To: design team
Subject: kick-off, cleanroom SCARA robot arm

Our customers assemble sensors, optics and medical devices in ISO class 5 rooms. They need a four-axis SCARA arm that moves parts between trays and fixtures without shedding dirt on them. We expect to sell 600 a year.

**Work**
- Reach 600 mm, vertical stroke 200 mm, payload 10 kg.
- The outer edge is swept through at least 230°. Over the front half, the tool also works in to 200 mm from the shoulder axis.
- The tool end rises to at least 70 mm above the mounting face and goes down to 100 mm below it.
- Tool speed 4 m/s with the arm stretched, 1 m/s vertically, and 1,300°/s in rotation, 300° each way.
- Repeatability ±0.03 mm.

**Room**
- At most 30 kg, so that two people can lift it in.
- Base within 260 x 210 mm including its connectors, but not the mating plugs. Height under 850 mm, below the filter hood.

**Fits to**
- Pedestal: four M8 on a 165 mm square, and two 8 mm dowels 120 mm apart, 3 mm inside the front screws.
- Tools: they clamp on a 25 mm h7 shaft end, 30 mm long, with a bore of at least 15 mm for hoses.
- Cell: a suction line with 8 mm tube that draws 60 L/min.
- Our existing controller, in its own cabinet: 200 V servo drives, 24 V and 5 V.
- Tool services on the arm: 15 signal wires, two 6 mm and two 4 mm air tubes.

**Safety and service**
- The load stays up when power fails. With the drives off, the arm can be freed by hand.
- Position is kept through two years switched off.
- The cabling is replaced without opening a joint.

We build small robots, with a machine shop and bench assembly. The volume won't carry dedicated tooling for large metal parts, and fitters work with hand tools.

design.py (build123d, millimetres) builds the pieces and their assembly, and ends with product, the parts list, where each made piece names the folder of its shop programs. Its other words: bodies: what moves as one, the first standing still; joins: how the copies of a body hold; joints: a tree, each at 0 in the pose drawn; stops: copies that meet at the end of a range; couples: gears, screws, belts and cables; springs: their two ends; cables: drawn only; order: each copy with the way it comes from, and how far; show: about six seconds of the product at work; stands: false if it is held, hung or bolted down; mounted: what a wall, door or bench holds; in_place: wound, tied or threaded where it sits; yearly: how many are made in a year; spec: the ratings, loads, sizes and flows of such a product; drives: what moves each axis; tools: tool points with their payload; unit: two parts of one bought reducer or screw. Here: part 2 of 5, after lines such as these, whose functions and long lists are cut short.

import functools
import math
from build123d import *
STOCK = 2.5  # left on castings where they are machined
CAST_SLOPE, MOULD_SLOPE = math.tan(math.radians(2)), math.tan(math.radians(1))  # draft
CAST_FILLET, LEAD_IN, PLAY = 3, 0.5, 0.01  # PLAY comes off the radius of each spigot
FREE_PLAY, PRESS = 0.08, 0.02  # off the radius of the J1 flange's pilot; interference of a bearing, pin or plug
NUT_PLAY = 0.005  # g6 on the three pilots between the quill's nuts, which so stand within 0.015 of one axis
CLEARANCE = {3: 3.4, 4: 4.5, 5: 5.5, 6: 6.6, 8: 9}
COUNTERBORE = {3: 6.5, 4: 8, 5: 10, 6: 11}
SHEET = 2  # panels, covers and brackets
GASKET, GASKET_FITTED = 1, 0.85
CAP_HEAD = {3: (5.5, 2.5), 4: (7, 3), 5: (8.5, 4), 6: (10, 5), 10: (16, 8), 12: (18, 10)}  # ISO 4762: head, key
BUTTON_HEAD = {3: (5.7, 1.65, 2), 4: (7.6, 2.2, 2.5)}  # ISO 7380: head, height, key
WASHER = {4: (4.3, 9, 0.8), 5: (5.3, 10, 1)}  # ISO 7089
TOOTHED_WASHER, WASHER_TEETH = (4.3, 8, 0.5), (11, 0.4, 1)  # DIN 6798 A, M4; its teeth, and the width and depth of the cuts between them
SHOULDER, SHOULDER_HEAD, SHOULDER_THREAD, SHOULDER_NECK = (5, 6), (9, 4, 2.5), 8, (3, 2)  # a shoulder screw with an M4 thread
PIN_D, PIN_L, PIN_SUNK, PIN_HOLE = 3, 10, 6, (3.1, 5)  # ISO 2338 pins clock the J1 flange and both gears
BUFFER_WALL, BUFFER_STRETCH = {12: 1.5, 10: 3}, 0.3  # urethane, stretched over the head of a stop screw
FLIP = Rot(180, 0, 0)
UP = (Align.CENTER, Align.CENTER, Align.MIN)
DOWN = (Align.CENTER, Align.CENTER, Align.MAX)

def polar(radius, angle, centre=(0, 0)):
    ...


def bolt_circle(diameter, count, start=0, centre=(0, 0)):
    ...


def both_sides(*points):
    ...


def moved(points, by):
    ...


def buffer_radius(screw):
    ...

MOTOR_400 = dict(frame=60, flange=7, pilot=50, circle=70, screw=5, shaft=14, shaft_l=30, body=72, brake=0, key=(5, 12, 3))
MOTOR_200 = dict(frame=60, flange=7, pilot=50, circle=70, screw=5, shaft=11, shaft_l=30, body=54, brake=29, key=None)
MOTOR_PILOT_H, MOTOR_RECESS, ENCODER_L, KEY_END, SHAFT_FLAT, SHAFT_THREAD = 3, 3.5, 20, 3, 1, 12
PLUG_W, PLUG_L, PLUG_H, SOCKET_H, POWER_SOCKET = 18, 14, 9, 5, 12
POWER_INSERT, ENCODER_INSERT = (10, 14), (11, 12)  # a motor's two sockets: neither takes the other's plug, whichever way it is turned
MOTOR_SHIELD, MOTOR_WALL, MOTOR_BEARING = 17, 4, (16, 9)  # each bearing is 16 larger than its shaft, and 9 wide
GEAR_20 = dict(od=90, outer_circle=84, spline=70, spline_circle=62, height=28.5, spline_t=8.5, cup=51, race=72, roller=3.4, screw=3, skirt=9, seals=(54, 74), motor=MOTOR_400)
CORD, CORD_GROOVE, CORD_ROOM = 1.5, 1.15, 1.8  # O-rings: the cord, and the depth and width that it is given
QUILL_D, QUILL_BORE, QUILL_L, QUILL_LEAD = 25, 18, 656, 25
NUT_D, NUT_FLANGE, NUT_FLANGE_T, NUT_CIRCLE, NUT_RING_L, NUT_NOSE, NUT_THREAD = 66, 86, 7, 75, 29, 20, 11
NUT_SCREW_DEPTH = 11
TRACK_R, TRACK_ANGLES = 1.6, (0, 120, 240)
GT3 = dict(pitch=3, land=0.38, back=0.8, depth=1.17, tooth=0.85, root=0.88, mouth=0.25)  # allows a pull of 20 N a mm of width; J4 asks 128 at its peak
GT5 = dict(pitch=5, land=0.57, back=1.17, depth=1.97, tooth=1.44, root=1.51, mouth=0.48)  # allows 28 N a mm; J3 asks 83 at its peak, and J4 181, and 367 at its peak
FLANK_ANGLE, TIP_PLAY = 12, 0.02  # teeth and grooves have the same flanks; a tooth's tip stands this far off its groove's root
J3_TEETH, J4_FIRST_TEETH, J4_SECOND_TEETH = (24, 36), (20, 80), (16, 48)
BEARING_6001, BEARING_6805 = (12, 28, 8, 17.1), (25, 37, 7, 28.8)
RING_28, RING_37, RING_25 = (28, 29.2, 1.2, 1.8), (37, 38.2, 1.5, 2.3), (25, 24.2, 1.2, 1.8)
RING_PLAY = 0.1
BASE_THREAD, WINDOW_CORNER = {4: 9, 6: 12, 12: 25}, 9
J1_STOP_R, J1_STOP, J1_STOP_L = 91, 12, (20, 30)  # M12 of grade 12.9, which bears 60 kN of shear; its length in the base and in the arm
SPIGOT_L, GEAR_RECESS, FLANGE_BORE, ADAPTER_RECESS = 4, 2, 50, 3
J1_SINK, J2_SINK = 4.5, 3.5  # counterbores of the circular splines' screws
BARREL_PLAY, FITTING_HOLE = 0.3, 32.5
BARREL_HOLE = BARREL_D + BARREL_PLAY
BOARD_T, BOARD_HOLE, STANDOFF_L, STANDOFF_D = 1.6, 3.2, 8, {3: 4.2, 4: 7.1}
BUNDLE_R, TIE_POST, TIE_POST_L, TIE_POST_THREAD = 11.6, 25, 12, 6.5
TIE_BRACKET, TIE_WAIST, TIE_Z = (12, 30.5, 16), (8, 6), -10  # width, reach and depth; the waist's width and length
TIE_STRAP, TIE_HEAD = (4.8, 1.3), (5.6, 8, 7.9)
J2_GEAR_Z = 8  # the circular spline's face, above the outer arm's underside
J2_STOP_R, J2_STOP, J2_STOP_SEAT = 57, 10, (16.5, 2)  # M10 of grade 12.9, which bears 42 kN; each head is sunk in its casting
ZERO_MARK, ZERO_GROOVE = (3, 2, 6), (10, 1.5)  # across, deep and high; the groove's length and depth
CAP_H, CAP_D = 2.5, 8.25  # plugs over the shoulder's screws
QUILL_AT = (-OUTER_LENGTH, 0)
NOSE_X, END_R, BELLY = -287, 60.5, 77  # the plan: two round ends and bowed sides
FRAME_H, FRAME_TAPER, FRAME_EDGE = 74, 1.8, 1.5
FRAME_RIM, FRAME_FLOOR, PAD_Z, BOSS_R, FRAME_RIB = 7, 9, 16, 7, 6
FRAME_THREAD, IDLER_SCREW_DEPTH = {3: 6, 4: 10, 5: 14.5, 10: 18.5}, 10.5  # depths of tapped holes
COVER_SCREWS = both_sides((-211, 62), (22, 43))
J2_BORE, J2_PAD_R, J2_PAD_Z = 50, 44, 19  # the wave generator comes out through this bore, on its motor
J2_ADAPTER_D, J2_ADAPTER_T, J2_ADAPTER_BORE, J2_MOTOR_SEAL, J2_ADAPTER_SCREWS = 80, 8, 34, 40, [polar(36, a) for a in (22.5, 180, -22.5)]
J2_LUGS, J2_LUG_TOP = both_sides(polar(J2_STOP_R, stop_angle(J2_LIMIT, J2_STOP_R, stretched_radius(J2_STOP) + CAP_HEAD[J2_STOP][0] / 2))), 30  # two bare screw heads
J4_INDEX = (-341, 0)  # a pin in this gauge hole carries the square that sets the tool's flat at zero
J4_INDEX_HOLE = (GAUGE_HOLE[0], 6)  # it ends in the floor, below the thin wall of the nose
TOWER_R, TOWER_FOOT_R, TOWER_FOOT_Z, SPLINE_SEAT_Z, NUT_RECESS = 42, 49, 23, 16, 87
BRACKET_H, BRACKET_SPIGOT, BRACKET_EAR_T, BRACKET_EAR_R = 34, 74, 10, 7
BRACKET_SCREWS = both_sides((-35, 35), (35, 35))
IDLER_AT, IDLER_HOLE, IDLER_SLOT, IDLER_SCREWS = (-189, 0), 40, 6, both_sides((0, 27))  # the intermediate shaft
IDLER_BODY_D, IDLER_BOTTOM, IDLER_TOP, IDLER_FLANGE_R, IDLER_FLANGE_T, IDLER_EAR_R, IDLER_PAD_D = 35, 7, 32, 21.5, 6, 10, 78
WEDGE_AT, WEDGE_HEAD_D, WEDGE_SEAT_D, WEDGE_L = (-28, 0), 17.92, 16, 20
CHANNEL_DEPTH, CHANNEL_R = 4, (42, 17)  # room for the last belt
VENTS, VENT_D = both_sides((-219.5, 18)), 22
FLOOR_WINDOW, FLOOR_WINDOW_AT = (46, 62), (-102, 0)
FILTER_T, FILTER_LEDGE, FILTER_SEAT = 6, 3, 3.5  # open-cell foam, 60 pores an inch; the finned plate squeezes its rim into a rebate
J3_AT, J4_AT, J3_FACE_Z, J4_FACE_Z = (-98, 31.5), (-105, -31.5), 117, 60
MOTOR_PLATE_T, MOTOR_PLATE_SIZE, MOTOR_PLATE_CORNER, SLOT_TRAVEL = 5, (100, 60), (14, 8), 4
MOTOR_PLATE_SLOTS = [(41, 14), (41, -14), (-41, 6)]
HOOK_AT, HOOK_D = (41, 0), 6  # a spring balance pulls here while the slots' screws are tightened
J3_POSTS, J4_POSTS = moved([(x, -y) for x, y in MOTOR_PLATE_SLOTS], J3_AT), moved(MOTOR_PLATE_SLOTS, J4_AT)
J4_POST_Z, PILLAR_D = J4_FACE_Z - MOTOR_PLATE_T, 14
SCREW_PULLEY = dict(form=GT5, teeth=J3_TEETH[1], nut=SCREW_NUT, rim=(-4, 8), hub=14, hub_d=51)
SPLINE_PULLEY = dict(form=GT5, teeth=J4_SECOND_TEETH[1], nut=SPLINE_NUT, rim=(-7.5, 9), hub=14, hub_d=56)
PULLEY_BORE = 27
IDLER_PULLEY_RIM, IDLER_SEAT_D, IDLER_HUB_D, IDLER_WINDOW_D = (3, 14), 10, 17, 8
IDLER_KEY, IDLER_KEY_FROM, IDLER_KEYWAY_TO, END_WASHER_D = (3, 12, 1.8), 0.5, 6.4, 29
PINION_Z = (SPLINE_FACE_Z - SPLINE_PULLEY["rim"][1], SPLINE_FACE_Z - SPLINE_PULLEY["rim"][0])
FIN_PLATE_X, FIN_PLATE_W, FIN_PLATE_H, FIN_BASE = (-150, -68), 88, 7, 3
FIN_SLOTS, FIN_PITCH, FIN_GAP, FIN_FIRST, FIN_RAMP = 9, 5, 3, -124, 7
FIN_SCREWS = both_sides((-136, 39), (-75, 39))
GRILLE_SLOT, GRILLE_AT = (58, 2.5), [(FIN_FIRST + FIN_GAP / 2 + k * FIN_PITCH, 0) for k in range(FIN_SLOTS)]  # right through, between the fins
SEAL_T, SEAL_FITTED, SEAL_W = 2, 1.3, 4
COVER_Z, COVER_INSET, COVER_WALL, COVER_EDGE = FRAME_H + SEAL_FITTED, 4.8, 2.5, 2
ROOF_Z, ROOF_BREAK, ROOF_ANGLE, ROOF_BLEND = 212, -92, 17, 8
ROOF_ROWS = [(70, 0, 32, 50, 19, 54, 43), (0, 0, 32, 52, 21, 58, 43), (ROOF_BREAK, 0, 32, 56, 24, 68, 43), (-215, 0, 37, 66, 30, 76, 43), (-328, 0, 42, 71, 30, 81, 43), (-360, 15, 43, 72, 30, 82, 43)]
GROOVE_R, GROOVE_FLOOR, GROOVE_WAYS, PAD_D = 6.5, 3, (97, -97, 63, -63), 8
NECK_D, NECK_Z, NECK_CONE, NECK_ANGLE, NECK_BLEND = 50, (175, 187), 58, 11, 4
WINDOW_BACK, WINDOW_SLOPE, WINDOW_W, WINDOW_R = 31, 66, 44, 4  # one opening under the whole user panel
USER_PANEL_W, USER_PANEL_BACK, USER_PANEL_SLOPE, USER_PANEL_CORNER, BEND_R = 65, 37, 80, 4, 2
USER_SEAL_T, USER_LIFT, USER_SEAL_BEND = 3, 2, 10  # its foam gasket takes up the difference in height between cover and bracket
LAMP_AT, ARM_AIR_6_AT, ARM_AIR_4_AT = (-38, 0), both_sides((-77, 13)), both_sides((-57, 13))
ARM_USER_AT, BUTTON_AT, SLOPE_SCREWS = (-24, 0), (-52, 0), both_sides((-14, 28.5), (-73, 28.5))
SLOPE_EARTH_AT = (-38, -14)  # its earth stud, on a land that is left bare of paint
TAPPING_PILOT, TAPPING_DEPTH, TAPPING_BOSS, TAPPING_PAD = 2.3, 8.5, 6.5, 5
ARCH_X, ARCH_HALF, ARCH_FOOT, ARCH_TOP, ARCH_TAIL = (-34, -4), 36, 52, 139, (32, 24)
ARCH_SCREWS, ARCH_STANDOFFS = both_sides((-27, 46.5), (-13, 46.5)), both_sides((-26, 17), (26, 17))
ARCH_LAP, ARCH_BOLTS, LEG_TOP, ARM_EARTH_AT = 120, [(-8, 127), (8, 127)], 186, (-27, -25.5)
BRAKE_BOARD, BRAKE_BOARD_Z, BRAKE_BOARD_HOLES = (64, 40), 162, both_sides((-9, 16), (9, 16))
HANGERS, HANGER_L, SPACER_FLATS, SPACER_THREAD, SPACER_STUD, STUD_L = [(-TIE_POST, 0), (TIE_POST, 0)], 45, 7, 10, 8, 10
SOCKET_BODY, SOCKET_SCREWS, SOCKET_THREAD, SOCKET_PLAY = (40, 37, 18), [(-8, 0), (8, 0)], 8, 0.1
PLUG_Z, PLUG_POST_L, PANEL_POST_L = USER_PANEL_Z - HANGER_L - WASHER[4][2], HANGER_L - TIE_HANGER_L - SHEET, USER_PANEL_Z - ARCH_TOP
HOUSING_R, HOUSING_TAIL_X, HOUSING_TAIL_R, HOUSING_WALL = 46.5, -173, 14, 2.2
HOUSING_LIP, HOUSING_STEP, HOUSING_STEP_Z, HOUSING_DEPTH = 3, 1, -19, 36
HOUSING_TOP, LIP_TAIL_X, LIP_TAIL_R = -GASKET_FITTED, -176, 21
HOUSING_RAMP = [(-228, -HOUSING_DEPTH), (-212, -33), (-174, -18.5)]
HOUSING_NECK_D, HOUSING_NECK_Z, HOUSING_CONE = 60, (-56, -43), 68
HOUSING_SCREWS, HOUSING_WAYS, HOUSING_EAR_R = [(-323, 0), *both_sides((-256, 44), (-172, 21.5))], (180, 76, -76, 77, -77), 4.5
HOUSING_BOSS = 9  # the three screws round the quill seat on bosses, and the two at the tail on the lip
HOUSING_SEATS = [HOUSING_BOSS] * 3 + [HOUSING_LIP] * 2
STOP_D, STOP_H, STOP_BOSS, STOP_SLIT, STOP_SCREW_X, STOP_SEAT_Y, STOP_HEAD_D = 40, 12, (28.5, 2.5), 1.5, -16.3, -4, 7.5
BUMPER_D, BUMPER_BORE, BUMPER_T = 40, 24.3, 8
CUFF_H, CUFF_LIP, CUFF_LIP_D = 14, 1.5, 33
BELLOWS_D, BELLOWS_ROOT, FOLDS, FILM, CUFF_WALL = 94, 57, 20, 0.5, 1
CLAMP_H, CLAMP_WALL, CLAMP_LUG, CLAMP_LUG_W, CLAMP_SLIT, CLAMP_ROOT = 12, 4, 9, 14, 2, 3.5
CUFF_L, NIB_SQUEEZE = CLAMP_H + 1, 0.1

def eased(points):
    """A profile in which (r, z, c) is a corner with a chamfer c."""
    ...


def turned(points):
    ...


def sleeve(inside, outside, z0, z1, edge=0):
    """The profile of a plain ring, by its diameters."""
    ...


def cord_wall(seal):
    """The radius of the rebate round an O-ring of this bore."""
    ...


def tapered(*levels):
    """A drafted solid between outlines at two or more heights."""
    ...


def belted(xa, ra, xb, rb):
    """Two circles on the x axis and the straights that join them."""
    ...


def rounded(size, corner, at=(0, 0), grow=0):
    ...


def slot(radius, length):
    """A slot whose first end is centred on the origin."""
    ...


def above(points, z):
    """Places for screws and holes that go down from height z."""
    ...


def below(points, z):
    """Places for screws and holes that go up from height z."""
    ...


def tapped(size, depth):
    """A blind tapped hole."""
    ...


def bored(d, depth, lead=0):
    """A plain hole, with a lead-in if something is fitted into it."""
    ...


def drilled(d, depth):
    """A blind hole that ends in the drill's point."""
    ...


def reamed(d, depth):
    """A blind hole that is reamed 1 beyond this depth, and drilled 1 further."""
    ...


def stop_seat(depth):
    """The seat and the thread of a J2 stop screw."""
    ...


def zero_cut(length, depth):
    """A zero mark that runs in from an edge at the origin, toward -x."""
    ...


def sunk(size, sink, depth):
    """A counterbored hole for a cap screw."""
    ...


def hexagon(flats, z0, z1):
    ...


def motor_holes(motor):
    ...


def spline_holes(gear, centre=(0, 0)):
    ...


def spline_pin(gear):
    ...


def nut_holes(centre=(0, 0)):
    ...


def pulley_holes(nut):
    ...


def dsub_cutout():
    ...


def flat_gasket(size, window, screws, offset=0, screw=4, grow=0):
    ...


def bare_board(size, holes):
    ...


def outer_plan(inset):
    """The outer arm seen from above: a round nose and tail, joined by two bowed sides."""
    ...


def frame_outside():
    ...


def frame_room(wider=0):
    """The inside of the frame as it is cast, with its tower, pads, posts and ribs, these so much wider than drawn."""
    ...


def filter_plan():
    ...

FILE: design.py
def make_outer_frame():
    with BuildPart() as frame:
        add(frame_outside())
        add(frame_room(), mode=Mode.SUBTRACT)
        split(bisect_by=Plane.XY, keep=Keep.TOP)
        split(bisect_by=Plane.XY.offset(FRAME_H), keep=Keep.BOTTOM)
        fillet(frame.faces().sort_by(Axis.Z)[0].outer_wire().edges() + frame.faces().group_by(Axis.Z)[-1].sort_by(SortBy.AREA)[-1].outer_wire().edges(), FRAME_EDGE)
        # From above: pads, posts and the seats of the J2 motor adapter and the screw nut's bracket
        with Locations(*above([(0, 0)], J2_PAD_Z + STOCK + 1)):
            add(bored(J2_ADAPTER_D + 1, STOCK + 1), mode=Mode.SUBTRACT)
        with Locations(*above([IDLER_AT], TOWER_FOOT_Z + 1)):
            add(bored(IDLER_PAD_D, TOWER_FOOT_Z + 1 - PAD_Z), mode=Mode.SUBTRACT)
            add(bored(IDLER_HOLE, 2 * PAD_Z), mode=Mode.SUBTRACT)
        with Locations(*above(J4_POSTS, J4_POST_Z + STOCK + 1)):
            add(bored(2 * BOSS_R + 2, STOCK + 1), mode=Mode.SUBTRACT)
        with Locations((0, 0, J2_PAD_Z)):
            add(bored(J2_BORE, J2_PAD_Z), mode=Mode.SUBTRACT)
            add(bored(2 * cord_wall(J2_BORE), CORD_GROOVE), mode=Mode.SUBTRACT)
        with Locations(*above(spline_holes(GEAR_20), J2_PAD_Z)):
            add(sunk(3, J2_SINK, J2_PAD_Z), mode=Mode.SUBTRACT)
        with Locations(*above(J2_ADAPTER_SCREWS, J2_PAD_Z)):
            add(tapped(3, FRAME_THREAD[3]), mode=Mode.SUBTRACT)
        with Locations(*above([QUILL_AT], FRAME_H)):
            add(bored(NUT_D, FRAME_H), mode=Mode.SUBTRACT)
            add(bored(BRACKET_SPIGOT, SPIGOT_L + 1, LEAD_IN), mode=Mode.SUBTRACT)
        with Locations(*above(moved(BRACKET_SCREWS, QUILL_AT) + J3_POSTS, FRAME_H), *above(J4_POSTS, J4_POST_Z)):
            add(tapped(5, FRAME_THREAD[5]), mode=Mode.SUBTRACT)
        with Locations(*above(moved(IDLER_SCREWS, IDLER_AT), PAD_Z)):
            add(tapped(5, IDLER_SCREW_DEPTH), mode=Mode.SUBTRACT)
        with Locations(*above(moved([WEDGE_AT], IDLER_AT), PAD_Z)):
            add(bored(8, PAD_Z), mode=Mode.SUBTRACT)
        with Locations(*above(COVER_SCREWS + ARCH_SCREWS, FRAME_H)):
            add(tapped(4, FRAME_THREAD[4]), mode=Mode.SUBTRACT)
        # From below
        with Locations(*below([(0, 0)], 0)):
            add(bored(GEAR_20["spline"], J2_GEAR_Z, LEAD_IN), mode=Mode.SUBTRACT)
        with Locations(*below([QUILL_AT], 0)):
            add(bored(NUT_RECESS, SPLINE_SEAT_Z), mode=Mode.SUBTRACT)
        with Locations(*below([QUILL_AT], SPLINE_SEAT_Z)):
            add(bored(NUT_D, 1, LEAD_IN), mode=Mode.SUBTRACT)
        extrude(belted(QUILL_AT[0], CHANNEL_R[0], IDLER_AT[0], CHANNEL_R[1]), amount=CHANNEL_DEPTH, dir=(0, 0, 1), mode=Mode.SUBTRACT)
        extrude(rounded(FLOOR_WINDOW, WINDOW_CORNER, FLOOR_WINDOW_AT), amount=FRAME_FLOOR + 1, mode=Mode.SUBTRACT)
        extrude(filter_plan(), amount=FILTER_SEAT, mode=Mode.SUBTRACT)
        with Locations(*below(nut_holes(QUILL_AT), SPLINE_SEAT_Z)):
            add(tapped(5, NUT_SCREW_DEPTH), mode=Mode.SUBTRACT)
        with Locations(*below(J2_LUGS, 0)):
            add(stop_seat(FRAME_THREAD[J2_STOP]), mode=Mode.SUBTRACT)
        with Locations(*below(VENTS, 0)):
            add(bored(VENT_D, TOWER_FOOT_Z + 1), mode=Mode.SUBTRACT)
        with Locations(*below([spline_pin(GEAR_20)], J2_GEAR_Z)):
            add(drilled(*PIN_HOLE), mode=Mode.SUBTRACT)
        with Locations(*below([J4_INDEX], 0)):
            add(reamed(*J4_INDEX_HOLE), mode=Mode.SUBTRACT)
        with Locations(Pos(0, END_R + 2) * Rot(0, 0, 90) * FLIP):  # the zero mark of J2
            add(zero_cut(*ZERO_GROOVE), mode=Mode.SUBTRACT)
        with Locations(*below(HOUSING_SCREWS + FIN_SCREWS, 0)):
            add(tapped(3, FRAME_THREAD[3]), mode=Mode.SUBTRACT)
    return frame.part


J2_ADAPTER_PROFILE = [
    (J2_ADAPTER_BORE / 2, -SPIGOT_L, LEAD_IN), (J2_BORE / 2 - PLAY, -SPIGOT_L, LEAD_IN), (J2_BORE / 2 - PLAY, 0), (J2_ADAPTER_D / 2, 0, LEAD_IN), (J2_ADAPTER_D / 2, J2_ADAPTER_T, LEAD_IN),
    (MOTOR_400["pilot"] / 2, J2_ADAPTER_T, LEAD_IN), (MOTOR_400["pilot"] / 2, J2_ADAPTER_T - MOTOR_RECESS), (cord_wall(J2_MOTOR_SEAL), J2_ADAPTER_T - MOTOR_RECESS),
    (cord_wall(J2_MOTOR_SEAL), J2_ADAPTER_T - MOTOR_PILOT_H - CORD_GROOVE), (J2_ADAPTER_BORE / 2, J2_ADAPTER_T - MOTOR_PILOT_H - CORD_GROOVE)]


def make_j2_motor_adapter():
    with BuildPart() as adapter:
        add(turned(J2_ADAPTER_PROFILE))
        with Locations(*above(J2_ADAPTER_SCREWS, J2_ADAPTER_T)):
            add(bored(CLEARANCE[3], J2_ADAPTER_T), mode=Mode.SUBTRACT)
        with Locations(*above(motor_holes(MOTOR_400), J2_ADAPTER_T)):
            add(bored(5, J2_ADAPTER_T), mode=Mode.SUBTRACT)
    return adapter.part


def bracket_plan():
    with BuildSketch() as plan:
        Circle(NUT_FLANGE / 2)
        for x, y in BRACKET_SCREWS:
            add(slot(BRACKET_EAR_R, math.hypot(x, y)).moved(Rot(0, 0, math.degrees(math.atan2(y, x)))))
        fillet([v for v in plan.vertices() if abs(math.hypot(v.X, v.Y) - NUT_FLANGE / 2) < 0.01 and abs(v.Y) > 1], 8.5)
    return plan.sketch


def make_screw_nut_bracket():
    with BuildPart() as bracket:
        extrude(bracket_plan(), amount=BRACKET_EAR_T)
        Cylinder(NUT_FLANGE / 2, BRACKET_H, align=UP)
        add(turned([(0, 0), (0, -SPIGOT_L), (BRACKET_SPIGOT / 2 - NUT_PLAY, -SPIGOT_L, LEAD_IN), (BRACKET_SPIGOT / 2 - NUT_PLAY, 0)]))
        with Locations((0, 0, BRACKET_H)):
            add(bored(NUT_D, BRACKET_H + SPIGOT_L, LEAD_IN), mode=Mode.SUBTRACT)
        with Locations(*above(BRACKET_SCREWS, BRACKET_EAR_T)):
            add(bored(CLEARANCE[5], BRACKET_EAR_T), mode=Mode.SUBTRACT)
        with Locations(*above(nut_holes(), BRACKET_H)):
            add(tapped(5, NUT_SCREW_DEPTH), mode=Mode.SUBTRACT)
    return bracket.part


@functools.cache
def make_motor_plate():
    (length, width), (run, cut) = MOTOR_PLATE_SIZE, MOTOR_PLATE_CORNER
    corners = [(length / 2, width / 2 - cut), (length / 2 - run, width / 2), (run - length / 2, width / 2), (-length / 2, width / 2 - cut)]
    with BuildPart() as plate:
        with BuildSketch() as plan:
            Polygon(*corners, *[(x, -y) for x, y in corners[::-1]], align=None)
            fillet(plan.vertices(), 4)
            Circle(MOTOR_200["pilot"] / 2 + 0.1, mode=Mode.SUBTRACT)
            with Locations(*MOTOR_PLATE_SLOTS):
                SlotCenterToCenter(SLOT_TRAVEL, CLEARANCE[5], mode=Mode.SUBTRACT)
            with Locations(*motor_holes(MOTOR_200)):
                Circle(5 / 2, mode=Mode.SUBTRACT)
            with Locations(HOOK_AT):
                Circle(HOOK_D / 2, mode=Mode.SUBTRACT)
        extrude(amount=MOTOR_PLATE_T)
    return plate.part


PILLAR_PROFILE = [(CLEARANCE[5] / 2, 0), (PILLAR_D / 2, 0, 0.3), (PILLAR_D / 2, J3_FACE_Z - FRAME_H, 0.3), (CLEARANCE[5] / 2, J3_FACE_Z - FRAME_H)]


def make_motor_pillar():
    return turned(PILLAR_PROFILE)


# ---------------------------------------------------------------- belt drives
def pitch_radius(form, teeth):
    return teeth * form["pitch"] / math.tau


def tip_radius(form, teeth):
    return pitch_radius(form, teeth) - form["land"]


def tooth_points(form, groove=False):
    """A belt's tooth or its groove, pointing from the pitch line toward -x: two flanks and the round between them."""
    r, land = form["root" if groove else "tooth"], -form["land"]
    centre = land - form["depth"] + r + (0 if groove else TIP_PLAY)
    x, y = polar(r, 90 + FLANK_ANGLE, (centre, 0))
    wide = y + (land - x) * math.tan(math.radians(FLANK_ANGLE))
    return [(land, -wide), (x, -y), (centre - r, 0), (x, y), (land, wide)]


@functools.cache
def toothed(pitch, teeth):
    """A pulley's section, with the grooves of the belt's own form; its first tooth stands on +x."""
    form = GT3 if pitch == GT3["pitch"] else GT5
    tip, (a, b, c, d, e) = tip_radius(form, teeth), tooth_points(form, groove=True)
    with BuildSketch() as groove:
        with BuildLine():
            ThreePointArc(b, c, d)
            Polyline(d, e, (0, 0), a, b)
        make_face()
    with BuildSketch() as plan:
        Circle(tip)
        with PolarLocations(pitch_radius(form, teeth), teeth, 180 / teeth):
            add(groove.sketch, mode=Mode.SUBTRACT)
        fillet([v for v in plan.vertices() if abs(math.hypot(v.X, v.Y) - tip) < 0.001 and abs(v.Y) > 0.001], form["mouth"])
    return plan.sketch


def teeth_on(form, teeth, z0, z1):
    return extrude(toothed(form["pitch"], teeth).moved(Pos(0, 0, z0)), amount=z1 - z0, dir=(0, 0, 1), mode=Mode.PRIVATE)


def nut_pulley_profile(pulley, rim):
    (low, high), hub, pilot = pulley["rim"], pulley["hub_d"] / 2, pulley["nut"]["d"] / 2
    return [(pilot, low, LEAD_IN), (rim, low), (rim, high), (hub, high), (hub, pulley["hub"], LEAD_IN), (PULLEY_BORE / 2, pulley["hub"], LEAD_IN), (PULLEY_BORE / 2, 0), (pilot, 0)]


def nut_pulley(pulley):
    """A pulley that is piloted on a nut's nose; its screws are sunk, so that the whole hub takes the quill's bumper."""
    (low, high), blank = pulley["rim"], pitch_radius(pulley["form"], pulley["teeth"])
    with BuildPart() as wheel:
        add(turned(nut_pulley_profile(pulley, blank)))
        add(teeth_on(pulley["form"], pulley["teeth"], low, pulley["hub"]), mode=Mode.INTERSECT)
        with Locations(*above(pulley_holes(pulley["nut"]), pulley["hub"])):
            add(sunk(4, pulley["hub"] - high, pulley["hub"]), mode=Mode.SUBTRACT)
    return wheel.part


def make_screw_pulley():
    return nut_pulley(SCREW_PULLEY)


def make_spline_pulley():
    return nut_pulley(SPLINE_PULLEY)


IDLER_WINDOWS = bolt_circle(2 * IDLER_SCREWS[0][1], 8)  # a driver reaches the housing's screws through them


def make_intermediate_pulley():
    (low, top), rim = IDLER_PULLEY_RIM, pitch_radius(GT3, J4_FIRST_TEETH[1])
    with BuildPart() as wheel:
        add(turned([(IDLER_SEAT_D / 2, 0, LEAD_IN), (IDLER_HUB_D / 2, 0), (IDLER_HUB_D / 2, low), (rim, low), (rim, top), (IDLER_SEAT_D / 2, top, 0.3)]))
        add(teeth_on(GT3, J4_FIRST_TEETH[1], 0, IDLER_PULLEY_RIM[1]), mode=Mode.INTERSECT)
        with Locations(*above(IDLER_WINDOWS, IDLER_PULLEY_RIM[1])):
            add(bored(IDLER_WINDOW_D, IDLER_PULLEY_RIM[1]), mode=Mode.SUBTRACT)
        Box(IDLER_KEYWAY_TO, IDLER_KEY[0], IDLER_PULLEY_RIM[1], align=(Align.MIN, Align.CENTER, Align.MIN), mode=Mode.SUBTRACT)
    return wheel.part


PINION_L, JOURNAL_END = PINION_Z[1] - PINION_Z[0], IDLER_TOP - PINION_Z[0]
SHAFT_L, IDLER_THREAD = JOURNAL_END + IDLER_PULLEY_RIM[1] - 0.5, 9


def idler_shaft_profile(rim):
    """The journal, k5, ends short of the upper bearing's face, so that the pulley clamps both inner rings."""
    journal, seat, step = BEARING_6001[0] / 2 + PRESS / 4, IDLER_SEAT_D / 2 - 0.01, JOURNAL_END - LEAD_IN
    return [(0, 0), (rim, 0), (rim, PINION_L), (journal, PINION_L), (journal, step, 0.3), (seat, step), (seat, SHAFT_L, LEAD_IN), (0, SHAFT_L)]


def key_shape(width, length):
    """A form A key to DIN 6885, along z from 0, standing on x = 0."""
    with BuildPart() as key:
        with BuildSketch(Plane.YZ):
            with Locations((0, length / 2)):
                SlotOverall(length, width, rotation=90)
        extrude(amount=width)
    return key.part


def make_intermediate_shaft():
    with BuildPart() as shaft:
        add(turned(idler_shaft_profile(pitch_radius(GT5, J4_SECOND_TEETH[0]))))
        add(teeth_on(GT5, J4_SECOND_TEETH[0], 0, SHAFT_L), mode=Mode.INTERSECT)
        with Locations(*above([(0, 0)], SHAFT_L), *below([(0, 0)], 0)):
            add(tapped(4, IDLER_THREAD), mode=Mode.SUBTRACT)
        with Locations((IDLER_SEAT_D / 2 - IDLER_KEY[2], 0, JOURNAL_END + IDLER_KEY_FROM)):
            add(key_shape(*IDLER_KEY[:2]), mode=Mode.SUBTRACT)
    return shaft.part


PINION_FLANGE_PROFILE = [
    (BEARING_6001[0] / 2 + 0.05, 0, LEAD_IN), (END_WASHER_D / 2, 0), (END_WASHER_D / 2, 1.5), (IDLER_HUB_D / 2, 1.5), (IDLER_HUB_D / 2, IDLER_BOTTOM - PINION_Z[1]), (BEARING_6001[0] / 2 + 0.05, IDLER_BOTTOM - PINION_Z[1])]


def make_pinion_flange():
    return turned(PINION_FLANGE_PROFILE)


def make_end_washer():
    with BuildPart() as washer:
        with BuildSketch():
            Circle(END_WASHER_D / 2)
            Circle(CLEARANCE[4] / 2, mode=Mode.SUBTRACT)
        extrude(amount=SHEET)
    return washer.part


IDLER_H = IDLER_TOP - IDLER_BOTTOM
SPACER_PROFILE = sleeve(BEARING_6001[0] + 0.1, IDLER_HUB_D, 0, IDLER_H - 2 * BEARING_6001[2])
IDLER_FLANGE_Z = (PAD_Z - IDLER_BOTTOM, PAD_Z - IDLER_BOTTOM + IDLER_FLANGE_T)
IDLER_GROOVES = (BEARING_6001[2], IDLER_H - BEARING_6001[2] - RING_28[2] - RING_PLAY)


def make_bearing_spacer():
    return turned(SPACER_PROFILE)


def idler_plan():
    with BuildSketch() as plan:
        for turn in (90, -90):
            add(belted(0, IDLER_FLANGE_R, IDLER_SCREWS[0][1], IDLER_EAR_R).moved(Rot(0, 0, turn)))
    return plan.sketch


def make_intermediate_housing():
    with BuildPart() as housing:
        Cylinder(IDLER_BODY_D / 2, IDLER_H, align=UP)
        extrude(idler_plan().moved(Pos(0, 0, IDLER_FLANGE_Z[0])), amount=IDLER_FLANGE_T, dir=(0, 0, 1))
        with Locations(*above([(0, 0)], IDLER_H), *below([(0, 0)], 0)):
            add(bored(BEARING_6001[1] - PRESS, IDLER_H, LEAD_IN), mode=Mode.SUBTRACT)
        with Locations(*[(0, 0, z) for z in IDLER_GROOVES]):
            Cylinder(RING_28[1] / 2, RING_28[2] + RING_PLAY, align=UP, mode=Mode.SUBTRACT)
        with BuildSketch():
            with Locations(*IDLER_SCREWS):
                SlotCenterToCenter(SLOT_TRAVEL, IDLER_SLOT)
        extrude(amount=IDLER_H, mode=Mode.SUBTRACT)
        with Locations((*WEDGE_AT, IDLER_FLANGE_Z[1])):
            Cone(0, WEDGE_SEAT_D / 2, WEDGE_SEAT_D / 2, align=DOWN, mode=Mode.SUBTRACT)
    return housing.part


# ---------------------------------------------------------------- covers of the outer arm
SLOPE = Pos(ROOF_BREAK, 0, ROOF_Z) * Rot(0, -ROOF_ANGLE, 0)
PANEL_SLOPE = Pos(0, 0, USER_LIFT) * SLOPE


def roof_height(x):
    return ROOF_Z - max(ROOF_BREAK - x, 0) * math.tan(math.radians(ROOF_ANGLE))


def roof(inset):
    """All that lies under the cover's level top, its slope and the two facets along each side."""
    sections = []
    for x, dip, top, knee, knee_drop, eave, eave_drop in ROOF_ROWS:
        z = roof_height(x) - dip
        half = [(top, z), (knee, z - knee_drop), (2 * eave - knee, z + knee_drop - 2 * eave_drop), (100, 0)]
        lean = [math.atan2(a[1] - b[1], b[0] - a[0]) for a, b in zip([(0, z), *half], half)]
        for k, (a, b) in enumerate(zip(lean, lean[1:])):
            reach = inset / math.cos((b - a) / 2)
            half[k] = (half[k][0] - reach * math.sin((a + b) / 2), half[k][1] - reach * math.cos((a + b) / 2))
        section = Face(Wire.make_polygon([(x, y, z) for y, z in half] + [(x, -y, z) for y, z in half[::-1]]))
        sections.append(section.fillet_2d(ROOF_BLEND - inset, section.vertices().sort_by(Axis.Z)[-4:]).outer_wire())
    return Solid.make_loft(sections, ruled=True)


def screw_grooves(points, ways, radius, z0, z1):
    """Recesses that run along z from each screw's seat at z0, open toward the outside."""
    groove = tapered((z0, slot(radius, 20)), (z1, slot(radius + abs(z1 - z0) * MOULD_SLOPE / 1.5, 20)))
    return [groove.moved(Pos(*at) * Rot(0, 0, way)) for at, way in zip(points, ways)]


@functools.cache
def cover_body(inset):
    """The cover's outside, or with its wall's thickness the room in it."""
    top, low = ROOF_Z + 5, 120
    neck, cone, (shoulder, end) = NECK_D / 2 - inset, NECK_CONE / 2 - inset * 1.5, NECK_Z
    with BuildPart() as body:
        add(tapered((COVER_Z, outer_plan(COVER_INSET + inset)), (top, outer_plan(COVER_INSET + inset + (top - COVER_Z) * MOULD_SLOPE * 1.2))))
        add(roof(inset), mode=Mode.INTERSECT)
        if not inset:
            fillet([e for f in body.faces() if abs(f.normal_at().Z) < 0.1 for e in f.edges() if e.bounding_box().min.Z > COVER_Z + 1], COVER_EDGE)
        with Locations(QUILL_AT):
            step = shoulder - inset
            add(turned([(0, low), (cone + (step - low) * math.tan(math.radians(NECK_ANGLE)), low), (cone, step), (neck + (end - step) * MOULD_SLOPE * bool(inset), step), (neck - (end - step) * MOULD_SLOPE * (not inset), end), (0, end)]))
        if not inset:
            fillet([e for e in body.edges(Select.NEW) if e.center().Z < shoulder - 1], NECK_BLEND)
        add(screw_grooves(COVER_SCREWS, GROOVE_WAYS, GROOVE_R + inset, COVER_Z + GROOVE_FLOOR - 4 * bool(inset), top), mode=Mode.SUBTRACT)
    return body.part


def cover_window():
    front = (SLOPE * Pos(-WINDOW_SLOPE, 0)).position.X
    return tapered(*[(z, rounded((WINDOW_BACK - front, WINDOW_W), WINDOW_R, ((WINDOW_BACK + front) / 2, 0), grow)) for z, grow in ((ROOF_Z - 40, 0.6), (ROOF_Z + 1, 0))])


@functools.cache
def cover_room():
    """The room in the cover, less the bosses for the user panel's screws."""
    with BuildPart() as room:
        add(cover_body(COVER_WALL))
        for x, y in SLOPE_SCREWS:
            centre = (PANEL_SLOPE * Pos(x, y, -TAPPING_DEPTH / 2)).position
            with Locations((centre.X, centre.Y, centre.Z - TAPPING_DEPTH / 2 - 1.5)):
                Cone(TAPPING_BOSS / 2, TAPPING_BOSS / 2 + 0.2, 12, align=UP, mode=Mode.SUBTRACT)
    return room.part


def slope_pads():
    """They stand up to the user panel, and so set the squeeze of its gasket."""
    with BuildPart() as pads:
        with Locations(*[(PANEL_SLOPE * at).position for at in above(SLOPE_SCREWS, 0)]):
            Cone(TAPPING_PAD / 2 + 0.1, TAPPING_PAD / 2 - 0.1, 4 * USER_LIFT)
        split(bisect_by=Plane(PANEL_SLOPE), keep=Keep.BOTTOM)
    return pads.part


def cover_moulding():
    with BuildPart() as cover:
        add([cover_body(0), slope_pads()])
        add(cover_room(), mode=Mode.SUBTRACT)
        add(cover_window(), mode=Mode.SUBTRACT)
        with Locations(*above(COVER_SCREWS, FRAME_H)):  # pads set the gasket's squeeze
            Cylinder(PAD_D / 2, SEAL_FITTED, align=UP)
            Cylinder(CLEARANCE[4] / 2, SEAL_FITTED + GROOVE_FLOOR, align=UP, mode=Mode.SUBTRACT)
    return cover.part


def make_upper_cover():
    with BuildPart() as cover:
        add(cover_moulding())
        with Locations(*[PANEL_SLOPE * at for at in above(SLOPE_SCREWS, 0)]):
            add(bored(TAPPING_PILOT, TAPPING_DEPTH), mode=Mode.SUBTRACT)
    return cover.part


def make_cover_gasket():
    with BuildPart() as gasket:
        with BuildSketch():
            add(outer_plan(COVER_INSET - 1))
            add(outer_plan(COVER_INSET - 1 + SEAL_W), mode=Mode.SUBTRACT)
        extrude(amount=SEAL_T, dir=(0, 0, 1))
    return gasket.part


def housing_plan(inset):
    return belted(QUILL_AT[0], HOUSING_R - inset, HOUSING_TAIL_X, HOUSING_TAIL_R - inset)


def lip_plan(inset):
    return belted(QUILL_AT[0], HOUSING_R + HOUSING_STEP - inset, LIP_TAIL_X, LIP_TAIL_R - inset)

@functools.cache
def housing_body(inset):
    """The belt housing's outside, or with its wall's thickness the room in it."""
    draft = lambda z: -z * MOULD_SLOPE * 2
    (end, shoulder), neck, floor = HOUSING_NECK_Z, HOUSING_NECK_D / 2 - inset, inset - HOUSING_DEPTH
    with BuildPart() as body:
        add(tapered((HOUSING_TOP, housing_plan(HOUSING_STEP + inset)), (floor, housing_plan(HOUSING_STEP + inset + draft(floor)))))
        if not inset:
            add(tapered((HOUSING_TOP, housing_plan(0)), (HOUSING_STEP_Z, housing_plan(draft(HOUSING_STEP_Z)))))
        with BuildSketch(Plane.XZ) as ramp:
            line = [(x - inset / 4, z + inset) for x, z in HOUSING_RAMP]
            Polygon((-400, floor), *line, (0, line[-1][1]), (0, -100), (-400, -100), align=None)
            fillet([ramp.vertices().sort_by_distance((x, z, 0))[0] for x, z in line[:2]], 40 - inset)
        extrude(amount=2 * HOUSING_R, both=True, mode=Mode.SUBTRACT)
        if not inset:
            add(tapered((HOUSING_TOP, lip_plan(0)), (-HOUSING_LIP, lip_plan(draft(-HOUSING_LIP)))))
            for at, seat in zip(HOUSING_SCREWS, HOUSING_SEATS):
                with Locations(at):
                    add(turned([(0, HOUSING_TOP), (HOUSING_EAR_R, HOUSING_TOP), (HOUSING_EAR_R - draft(-seat), -seat), (0, -seat)]))
        with Locations(QUILL_AT):
            taper = (shoulder - end) * MOULD_SLOPE
            add(turned([(0, floor + 1), (HOUSING_CONE / 2 - inset * 1.2, floor + 1), (neck + taper * bool(inset), shoulder + inset / 3), (neck - taper * (not inset), end), (0, end)]))
        for at, way, seat in zip(HOUSING_SCREWS, HOUSING_WAYS, HOUSING_SEATS):
            add(screw_grooves([at], [way], 3.3 + inset, 1 if inset else -seat, -HOUSING_DEPTH - 1), mode=Mode.SUBTRACT)
    return body.part


def make_belt_housing():
    with BuildPart() as housing:
        add(housing_body(0))
        add(housing_body(HOUSING_WALL), mode=Mode.SUBTRACT)
        with Locations(*above(HOUSING_SCREWS, 0)):
            add(bored(CLEARANCE[3], HOUSING_BOSS), mode=Mode.SUBTRACT)
    return housing.part


def make_housing_gasket():
    with BuildPart() as gasket:
        with BuildSketch() as plan:
            add(lip_plan(0))
            with Locations(*HOUSING_SCREWS):
                Circle(HOUSING_EAR_R)
            fillet([v for v in plan.vertices() if any(abs(math.dist((v.X, v.Y), at) - HOUSING_EAR_R) < 0.001 for at in HOUSING_SCREWS) and lip_plan(0).face().outer_wire().distance_to(v) < 0.001], 1)
            add(lip_plan(SEAL_W), mode=Mode.SUBTRACT)
            with Locations(*HOUSING_SCREWS):
                Circle(CLEARANCE[3] / 2, mode=Mode.SUBTRACT)
        extrude(amount=GASKET, dir=(0, 0, 1))
    return gasket.part


FIN_MID = sum(FIN_PLATE_X) / 2


def make_finned_plate_gasket():
    return flat_gasket((FIN_PLATE_X[1] - FIN_PLATE_X[0], FIN_PLATE_W), FLOOR_WINDOW, moved(FIN_SCREWS, (-FIN_MID, 0)), FLOOR_WINDOW_AT[0] - FIN_MID, 3, FILTER_LEDGE)


def make_inlet_filter():
    with BuildPart() as mat:
        extrude(filter_plan(), amount=FILTER_T)
    return mat.part


def fin_profile():
    """The finned plate's section, hanging under its gasket."""
    (front, back), points = FIN_PLATE_X, []
    for k in range(FIN_SLOTS):
        x = FIN_FIRST + k * FIN_PITCH
        points += [(x, -FIN_PLATE_H), (x, -FIN_BASE), (x + FIN_GAP, -FIN_BASE), (x + FIN_GAP, -FIN_PLATE_H)]
    return [(front, -GASKET_FITTED), (front, -FIN_BASE), (front + FIN_RAMP, -FIN_PLATE_H), *points, (back, -FIN_PLATE_H), (back, -GASKET_FITTED)]


def make_finned_plate():
    with BuildPart() as plate:
        with BuildSketch(Plane.XZ):
            Polygon(*fin_profile(), align=None)
        extrude(amount=FIN_PLATE_W / 2, both=True)
        with Locations(*below(FIN_SCREWS, -FIN_PLATE_H)):
            add(sunk(3, FIN_PLATE_H - FIN_BASE, FIN_PLATE_H), mode=Mode.SUBTRACT)
        with BuildSketch():
            with Locations(*GRILLE_AT):
                SlotOverall(*GRILLE_SLOT, rotation=90)
        extrude(amount=-FIN_BASE, mode=Mode.SUBTRACT)
    return plate.part


def roof_sheet(thickness, bend, back, slope, width, corner):
    """A sheet that lies on the roof from x = back, over the break and so far down the slope."""
    lift = thickness * math.tan(math.radians(ROOF_ANGLE / 2))
    tip, tip_top, ridge_top = [(SLOPE * Pos(x, 0, z)).position for x, z in ((-slope, 0), (-slope, thickness), (lift, thickness))]
    with BuildPart() as sheet:
        with BuildSketch(Plane.XZ) as side:
            Polygon((back, ROOF_Z), (back, ROOF_Z + thickness), (ridge_top.X, ridge_top.Z), (tip_top.X, tip_top.Z), (tip.X, tip.Z), (ROOF_BREAK, ROOF_Z), align=None)
            fillet(side.vertices().sort_by_distance((ROOF_BREAK, ROOF_Z, 0))[0], bend)
            fillet(side.vertices().sort_by_distance((ridge_top.X, ridge_top.Z, 0))[0], bend + thickness)
        extrude(amount=width / 2, both=True)
        fillet([e for e in sheet.edges().filter_by(GeomType.LINE) if abs(e.length - thickness) < 0.01], corner)
    return sheet.part


def make_user_panel():
    with BuildPart() as panel:
        add(roof_sheet(SHEET, BEND_R, USER_PANEL_BACK, USER_PANEL_SLOPE, USER_PANEL_W, USER_PANEL_CORNER))
        with BuildSketch(Plane.XY.offset(ROOF_Z)):
            Circle(FITTING_HOLE / 2)
            with Locations(LAMP_AT, *ARM_AIR_6_AT, *ARM_AIR_4_AT):
                Circle(BARREL_HOLE / 2)
            with Locations(*ARCH_STANDOFFS):
                Circle(CLEARANCE[4] / 2)
            with Locations(*HANGERS):
                Circle(4 / 2)
        with BuildSketch(Plane(SLOPE)):
            with Locations(Pos(*ARM_USER_AT) * Rot(0, 0, 90)):
                add(dsub_cutout())
            with Locations(BUTTON_AT):
                Circle(BARREL_HOLE / 2)
            with Locations(*SLOPE_SCREWS):
                Circle(CLEARANCE[3] / 2)
            with Locations(SLOPE_EARTH_AT):
                Circle(4 / 2)
        extrude(amount=SHEET, mode=Mode.SUBTRACT)
    return panel.part


def make_user_panel_gasket():
    with BuildPart() as gasket:
        add(roof_sheet(USER_SEAL_T, USER_SEAL_BEND, WINDOW_BACK + SEAL_W, WINDOW_SLOPE + SEAL_W, WINDOW_W + 2 * SEAL_W, WINDOW_R + SEAL_W))
        for face, x in ((Pos(0, 0, ROOF_Z), WINDOW_BACK - WINDOW_SLOPE), (SLOPE, 0)):
            extrude(face * rounded((2 * WINDOW_SLOPE, WINDOW_W), WINDOW_R, (x, 0)), amount=2 * USER_SEAL_T, both=True, mode=Mode.SUBTRACT)
    return gasket.part


ARCH_MID, ARCH_W = sum(ARCH_X) / 2, ARCH_X[1] - ARCH_X[0]
LEG_BACK = Plane((ARCH_MID, ARCH_HALF + SHEET, 0), x_dir=(1, 0, 0), z_dir=(0, -1, 0)).location
BRAKE_BOARD_SEAT = LEG_BACK * Pos(0, BRAKE_BOARD_Z)


def arch_top_plan(half):
    """The bracket's top, out to y = +-half, with its tail under the conduit."""
    with BuildSketch() as plan:
        with Locations((ARCH_MID, 0)):
            Rectangle(ARCH_W, 2 * half)
        add(rounded((ARCH_TAIL[0] - ARCH_MID, 2 * ARCH_TAIL[1]), 4, ((ARCH_TAIL[0] + ARCH_MID) / 2, 0)))
        with Locations(*ARCH_STANDOFFS, *SOCKET_SCREWS, ARM_EARTH_AT):
            Circle(CLEARANCE[4] / 2, mode=Mode.SUBTRACT)
    return plan.sketch


def bent_strip(corners, bends):
    """A strip of the bracket's width, from its section; bends lists the outer and the inner corner of each."""
    with BuildPart() as strip:
        with BuildSketch(Plane.YZ.offset(ARCH_X[0])) as section:
            Polygon(*corners, align=None)
            for pair in bends:
                for k, radius in zip(pair, (BEND_R + SHEET, BEND_R)):
                    fillet(section.vertices().sort_by_distance((*corners[k], 0))[0], radius)
        extrude(amount=ARCH_W, dir=(1, 0, 0))
    return strip.part


def make_harness_bracket():
    inner, flat, under, foot = ARCH_HALF - SHEET, ARCH_HALF - SHEET - BEND_R, ARCH_TOP - SHEET, FRAME_H + SHEET
    with BuildPart() as bracket:
        add(bent_strip([(1 - flat, ARCH_TOP), (-ARCH_HALF, ARCH_TOP), (-ARCH_HALF, foot), (-ARCH_FOOT, foot), (-ARCH_FOOT, FRAME_H), (-inner, FRAME_H), (-inner, under), (1 - flat, under)], [(1, 6), (5, 2)]))
        add(bent_strip([(flat - 1, ARCH_TOP), (ARCH_HALF, ARCH_TOP), (ARCH_HALF, ARCH_LAP), (inner, ARCH_LAP), (inner, under), (flat - 1, under)], [(1, 4)]))
        extrude(arch_top_plan(flat).moved(Pos(0, 0, ARCH_TOP)), amount=-SHEET)
        with Locations(*above(ARCH_SCREWS[1::2], foot), *[LEG_BACK * at for at in above(ARCH_BOLTS, 2 * SHEET)]):
            add(bored(CLEARANCE[4], SHEET), mode=Mode.SUBTRACT)
    return bracket.part


def make_harness_leg():
    outer, foot = ARCH_HALF + SHEET, FRAME_H + SHEET
    with BuildPart() as leg:
        add(bent_strip([(ARCH_HALF, LEG_TOP), (outer, LEG_TOP), (outer, foot), (ARCH_FOOT, foot), (ARCH_FOOT, FRAME_H), (ARCH_HALF, FRAME_H)], [(5, 2)]))
        with Locations(*above(ARCH_SCREWS[::2], foot), *[LEG_BACK * at for at in above(ARCH_BOLTS, SHEET)]):
            add(bored(CLEARANCE[4], SHEET), mode=Mode.SUBTRACT)
        with Locations(*[BRAKE_BOARD_SEAT * at for at in above(BRAKE_BOARD_HOLES, SHEET)]):
            add(bored(STANDOFF_D[3], SHEET), mode=Mode.SUBTRACT)
    return leg.part


def make_brake_board():
    return bare_board(BRAKE_BOARD, BRAKE_BOARD_HOLES)


# ================================================================ quill fittings
STOP_PROFILE = [
    (QUILL_D / 2, 0, LEAD_IN), (STOP_D / 2, 0, LEAD_IN), (STOP_D / 2, STOP_H, LEAD_IN), (STOP_BOSS[0] / 2, STOP_H), (STOP_BOSS[0] / 2, STOP_H + STOP_BOSS[1]), (QUILL_D / 2, STOP_H + STOP_BOSS[1], 0.3)]
STOP_SCREW = Pos(STOP_SCREW_X, STOP_SEAT_Y, STOP_H / 2) * Rot(90, 0, 0)


@functools.cache
def make_quill_collar():
    with BuildPart() as collar:
        add(turned(STOP_PROFILE))
        Box(STOP_D, STOP_SLIT, 3 * STOP_H, align=(Align.MAX, Align.CENTER, Align.CENTER), mode=Mode.SUBTRACT)
        with Locations(STOP_SCREW):
            Cylinder(STOP_HEAD_D / 2, STOP_D / 2, align=UP, mode=Mode.SUBTRACT)
            add(bored(CLEARANCE[4], -STOP_SEAT_Y), mode=Mode.SUBTRACT)
            add(bored(4, STOP_D / 2), mode=Mode.SUBTRACT)
    return collar.part


def make_bumper():
    with BuildPart() as bumper:
        with BuildSketch():
            Circle(BUMPER_D / 2)
            Circle(BUMPER_BORE / 2, mode=Mode.SUBTRACT)
        extrude(amount=BUMPER_T)
    return bumper.part


def make_track_seal():
    """Its three nibs close the quill's tracks."""
    with BuildPart() as seal:
        with BuildSketch() as plan:
            Circle(STOP_BOSS[0] / 2)
            Circle(QUILL_D / 2 - NIB_SQUEEZE, mode=Mode.SUBTRACT)
            with Locations(*[polar(QUILL_D / 2, a) for a in TRACK_ANGLES]):
                Circle(TRACK_R + NIB_SQUEEZE)
            fillet(plan.face().inner_wires()[0].vertices(), 0.3)
        extrude(amount=GASKET)
    return seal.part


CUFF_SEAT_D = BEARING_6805[1] - PRESS
CUFF_PROFILE = [(CUFF_LIP_D / 2, 0), (NECK_D / 2, 0, LEAD_IN), (NECK_D / 2, CUFF_H, LEAD_IN), (CUFF_SEAT_D / 2, CUFF_H, LEAD_IN), (CUFF_SEAT_D / 2, CUFF_LIP), (CUFF_LIP_D / 2, CUFF_LIP)]
CUFF_GROOVE_Z = CUFF_LIP + BEARING_6805[2]


@functools.cache
def make_cuff_housing():
    with BuildPart() as housing:
        add(turned(CUFF_PROFILE))
        with Locations((0, 0, CUFF_GROOVE_Z)):
            Cylinder(RING_37[1] / 2, RING_37[2] + RING_PLAY, align=UP, mode=Mode.SUBTRACT)
    return housing.part


def clamp_plan(seat):
    """The outline of a ring with a lug, for a bellows' cuff on a seat of this diameter."""
    inside = seat / 2 + CUFF_WALL
    with BuildSketch() as plan:
        Circle(inside + CLAMP_WALL)
        RectangleRounded(inside + CLAMP_WALL + CLAMP_LUG, CLAMP_LUG_W, 1, align=(Align.MAX, Align.CENTER))
        fillet([v for v in plan.vertices() if abs(abs(v.Y) - CLAMP_LUG_W / 2) < 0.01 and v.X > -inside - CLAMP_WALL], CLAMP_ROOT)
    return plan.sketch


def clamp_screw(seat):
    return Pos(-seat / 2 - CUFF_WALL - CLAMP_WALL - CLAMP_LUG / 2 + 0.5, -CLAMP_LUG_W / 2, CLAMP_H / 2) * Rot(90, 0, 0)


def clamp_ring(seat):
    with BuildPart() as ring:
        extrude(clamp_plan(seat), amount=CLAMP_H, dir=(0, 0, 1))
        Cylinder(seat / 2 + CUFF_WALL, CLAMP_H, align=UP, mode=Mode.SUBTRACT)
        Box(seat, CLAMP_SLIT, CLAMP_H, align=(Align.MAX, Align.CENTER, Align.MIN), mode=Mode.SUBTRACT)
        with Locations(clamp_screw(seat)):
            add(bored(CLEARANCE[4], CLAMP_LUG_W / 2), mode=Mode.SUBTRACT)
            add(bored(4, CLAMP_LUG_W), mode=Mode.SUBTRACT)
    return ring.part


@functools.cache
def make_bellows_clamp():
    return clamp_ring(NECK_D)


def make_housing_clamp():
    return clamp_ring(HOUSING_NECK_D)


# ================================================================ standard parts
def shank(size, length):
    return [(0, -length), (size / 2, -length, min(0.12 * size, 0.6)), (size / 2, 0)]


@functools.cache
def make_cap_screw(size, length):
    head, key = CAP_HEAD[size]
    with BuildPart() as screw:
        add(turned([*shank(size, length), (head / 2, 0), (head / 2, size, size / 10), (0, size)]))
        add(hexagon(key, 0.45 * size, size), mode=Mode.SUBTRACT)
    return screw.part


@functools.cache
def make_button_screw(size, length):
    head, height, key = BUTTON_HEAD[size]
    with BuildPart() as screw:
        with BuildSketch(Plane.XZ):
            with BuildLine():
                Polyline((0.2 * head, height), (0, height), *eased([*shank(size, length), (head / 2, 0), (head / 2, 0.15 * height)]))
                ThreePointArc((head / 2, 0.15 * height), (0.39 * head, 0.66 * height), (0.2 * head, height))
            make_face()
        revolve(axis=Axis.Z)
        add(hexagon(key, 0.35 * height, height), mode=Mode.SUBTRACT)
    return screw.part


def make_wedge_screw():
    """ISO 10642."""
    with BuildPart() as screw:
        add(turned([*shank(8, WEDGE_L)[:2], (4, 4 - WEDGE_HEAD_D / 2), (WEDGE_HEAD_D / 2, 0), (0, 0)]))
        add(hexagon(5, -3.5, 0), mode=Mode.SUBTRACT)
    return screw.part


@functools.cache
def make_pin():
    return turned(sleeve(0, PIN_D, 0, PIN_L, 0.3))


@functools.cache
def make_stud():  # without the flush head that it is clinched by
    return turned([(0, 0), (2, 0), (2, STUD_L, 0.45), (0, STUD_L)])


@functools.cache
def make_hexagon_standoff(length):
    with BuildPart() as standoff:
        with Locations(Rot(0, 0, 30)):
            add(hexagon(SPACER_FLATS, 0, length))
        with Locations(*below([(0, 0)], 0), (0, 0, length)):
            add(bored(4, SPACER_THREAD), mode=Mode.SUBTRACT)
    return standoff.part


def make_plug_post():
    with BuildPart() as post:
        with Locations(Rot(0, 0, 30)):
            add(hexagon(SPACER_FLATS, 0, PLUG_POST_L))
        add(turned([*shank(4, SPACER_STUD), (0, 0)]))
        with Locations((0, 0, PLUG_POST_L)):
            add(bored(4, SPACER_THREAD), mode=Mode.SUBTRACT)
    return post.part


@functools.cache
def make_shoulder_screw():
    """The shoulder's end seats on z = 0."""
    (d, length), (head, height, key), (neck, run_out) = SHOULDER, SHOULDER_HEAD, SHOULDER_NECK
    with BuildPart() as screw:
        add(turned([*shank(4, SHOULDER_THREAD)[:2], (2, -run_out), (neck / 2, -run_out), (neck / 2, 0), (d / 2, 0), (d / 2, length), (head / 2, length), (head / 2, length + height, 0.4), (0, length + height)]))
        add(hexagon(key, length + height / 2, length + height), mode=Mode.SUBTRACT)
    return screw.part


@functools.cache
def make_set_screw(size, length):
    with BuildPart() as screw:
        add(turned([*shank(size, length), (0, 0)]))
        add(hexagon(size / 2, -size / 2, 0), mode=Mode.SUBTRACT)
    return screw.part


@functools.cache
def make_tapping_screw():
    with BuildPart() as screw:
        add(turned([(0, -9.5), (0.3, -9.5), (1.45, -7.2), (1.45, 0), (2.75, 0), (2.75, 2.4, 0.95), (0, 2.4)]))
        with Locations((0, 0, 2.4)):
            Box(3, 0.7, 1.3, align=DOWN, mode=Mode.SUBTRACT)
            Box(0.7, 3, 1.3, align=DOWN, mode=Mode.SUBTRACT)
    return screw.part


@functools.cache
def make_nut(thread, flats, height):
    with BuildPart() as nut:
        add(hexagon(flats, 0, height))
        add(turned([(thread / 2, 0), (flats / 2, 0), (flats * 0.6, flats * 0.06), (flats * 0.6, height - flats * 0.06), (flats / 2, height), (thread / 2, height)]), mode=Mode.INTERSECT)
    return nut.part


def make_washer(size):
    bore, outside, thick = WASHER[size]
    return turned(sleeve(bore, outside, 0, thick))


@functools.cache
def make_toothed_washer():  # with its teeth pressed flat
    (bore, outside, thick), (teeth, width, depth) = TOOTHED_WASHER, WASHER_TEETH
    with BuildPart() as washer:
        with BuildSketch():
            Circle(outside / 2)
            Circle(bore / 2, mode=Mode.SUBTRACT)
            with PolarLocations(outside / 2, teeth):
                Rectangle(2 * depth, width, mode=Mode.SUBTRACT)
        extrude(amount=thick)
    return washer.part


def make_standoff(size, length):  # without the hexagon and the groove that it is clinched by
    return turned(sleeve(size, STANDOFF_D[size], 0, length))


def make_tie_post():
    with BuildPart() as post:
        Cylinder(STANDOFF_D[4] / 2, TIE_POST_L, align=UP)  # without the hexagon and the groove that it is clinched by
        with Locations((0, 0, TIE_POST_L)):
            add(bored(4, TIE_POST_THREAD), mode=Mode.SUBTRACT)
    return post.part


@functools.cache
def make_cable_tie():
    """Drawn tight round the harness and the waist of its bracket, with its tail cut off."""
    (width, thick), corner = TIE_STRAP, (BUNDLE_R + SHEET, TIE_WAIST[0] / 2)
    touch = polar(BUNDLE_R, math.degrees(math.atan2(corner[1], corner[0]) + math.acos(BUNDLE_R / math.hypot(*corner))))
    with BuildPart() as tie:
        with Locations((-BUNDLE_R, 0)):
            Box(*TIE_HEAD, align=(Align.MAX, Align.CENTER, Align.CENTER))
        with BuildSketch():
            with BuildLine():
                Polyline(touch, *both_sides(corner), (touch[0], -touch[1]))
                ThreePointArc((touch[0], -touch[1]), (-BUNDLE_R, 0), touch)
            held = make_face()
            offset(amount=thick)
            add(held, mode=Mode.SUBTRACT)
        extrude(amount=width / 2, both=True)
    return tie.part


@functools.cache
def make_j1_buffer():
    bore, top = (CAP_HEAD[J1_STOP][0] - BUFFER_STRETCH) / 2, J1_STOP + BUFFER_WALL[J1_STOP]
    return turned([(bore, 0), (buffer_radius(J1_STOP), 0), (buffer_radius(J1_STOP), top, 0.8), (0, top), (0, J1_STOP), (bore, J1_STOP)])


def make_j2_buffer():
    bore, top = (CAP_HEAD[J2_STOP][0] - BUFFER_STRETCH) / 2, J2_STOP - J2_STOP_SEAT[1]
    return turned([(bore, 0), (buffer_radius(J2_STOP), 0), (buffer_radius(J2_STOP), top, 0.5), (bore, top)])


def make_o_ring(bore):
    with BuildPart() as ring:
        Torus((bore + CORD) / 2, CORD / 2)
    return ring.part


def make_inner_ring(bearing):
    bore, _, width, shoulder = bearing
    return turned(sleeve(bore, shoulder, 0, width))


def make_outer_ring(bearing):
    _, outside, width, shoulder = bearing
    return turned([(shoulder / 2 + 0.2, 0), (outside / 2, 0, 0.3), (outside / 2, width, 0.3), (shoulder / 2 + 0.2, width)])


def make_snap_ring(ring):
    seat, groove, thick, width = ring
    with BuildPart() as clip:
        add(turned(sleeve(*sorted((groove, groove + math.copysign(2 * width, seat - groove))), 0, thick)))
        Box(seat, seat / 8, 2 * thick, align=(Align.MIN, Align.CENTER, Align.CENTER), mode=Mode.SUBTRACT)
    return clip.part


@functools.cache
def make_bolt_cap():
    return turned([(CAP_D / 2 - 1, -CAP_H), (CAP_D / 2, -CAP_H, 0.3), (CAP_D / 2, 0.3, 0.3), (0, 0.3), (0, -0.7), (CAP_D / 2 - 1, -0.7)])


# ================================================================ servo motors: flange at z = 0, shaft up, sockets on +x
def motor_section(motor, z0, z1, relieved=True):
    with BuildPart() as block:
        with BuildSketch(Plane.XY.offset(z0)) as plan:
            Rectangle(motor["frame"], motor["frame"])
            chamfer(plan.vertices(), motor["frame"] / 12)
            with PolarLocations(motor["circle"] / 2, 4, 45):
                if relieved:
                    add(slot(COUNTERBORE[motor["screw"]] / 2, 20), mode=Mode.SUBTRACT)
                else:
                    Circle(CLEARANCE[motor["screw"]] / 2, mode=Mode.SUBTRACT)
        extrude(amount=z1 - z0)
    return block.part


def motor_sockets(motor):
    """The power socket and the encoder's, each with z pointing out of the motor."""
    rear = -motor["body"] - motor["brake"]
    return [Pos(motor["frame"] / 2, 0, z) * Rot(0, 90, 0) for z in (rear + POWER_SOCKET, rear - ENCODER_L / 2)]


def motor_bearings(motor):
    return [Pos(0, 0, z) for z in (2 - MOTOR_SHIELD, 2 - motor["body"])]


def socket_shape(insert, tight=0):
    with BuildPart() as socket:
        Box(insert[0] - tight, insert[1] - tight, SOCKET_H, align=UP)
        chamfer(socket.edges().filter_by(Axis.Z).group_by(Axis.X)[0], 2.5)  # the key
    return socket.part


@functools.cache
def make_motor_plug(insert):
    with BuildPart() as plug:
        with Locations((0, 0, 1)):
            Box(PLUG_L, PLUG_W, SOCKET_H + PLUG_H - 1, align=UP)
        fillet(plug.edges().group_by(Axis.Z)[-1].filter_by(Axis.Y), 3)
        add(socket_shape(insert, 2 * PRESS), mode=Mode.SUBTRACT)
    return plug.part


def make_motor_case(motor):
    shaft, stator, seat = motor["shaft"] / 2 + 0.1, motor["frame"] / 2 - MOTOR_WALL, (motor["shaft"] + MOTOR_BEARING[0]) / 2
    front, rear = [at.position.Z for at in motor_bearings(motor)]
    with BuildPart() as case:
        add(motor_section(motor, -motor["flange"], 0, relieved=False))
        add(motor_section(motor, -motor["body"], -motor["flange"]))
        add(turned([(0, 0), (motor["pilot"] / 2 - PLAY, 0), (motor["pilot"] / 2 - PLAY, MOTOR_PILOT_H, LEAD_IN), (0, MOTOR_PILOT_H)]))
        add(turned([(0, MOTOR_PILOT_H), (shaft, MOTOR_PILOT_H), (shaft, front + MOTOR_BEARING[1]), (seat, front + MOTOR_BEARING[1]), (seat, front), (stator, front), (stator, rear + MOTOR_BEARING[1]),
                    (seat, rear + MOTOR_BEARING[1]), (seat, rear), (shaft, rear), (shaft, -motor["body"]), (0, -motor["body"])]), mode=Mode.SUBTRACT)
        if not motor["brake"]:
            with Locations(motor_sockets(motor)[0]):
                add(socket_shape(POWER_INSERT))
    return case.part
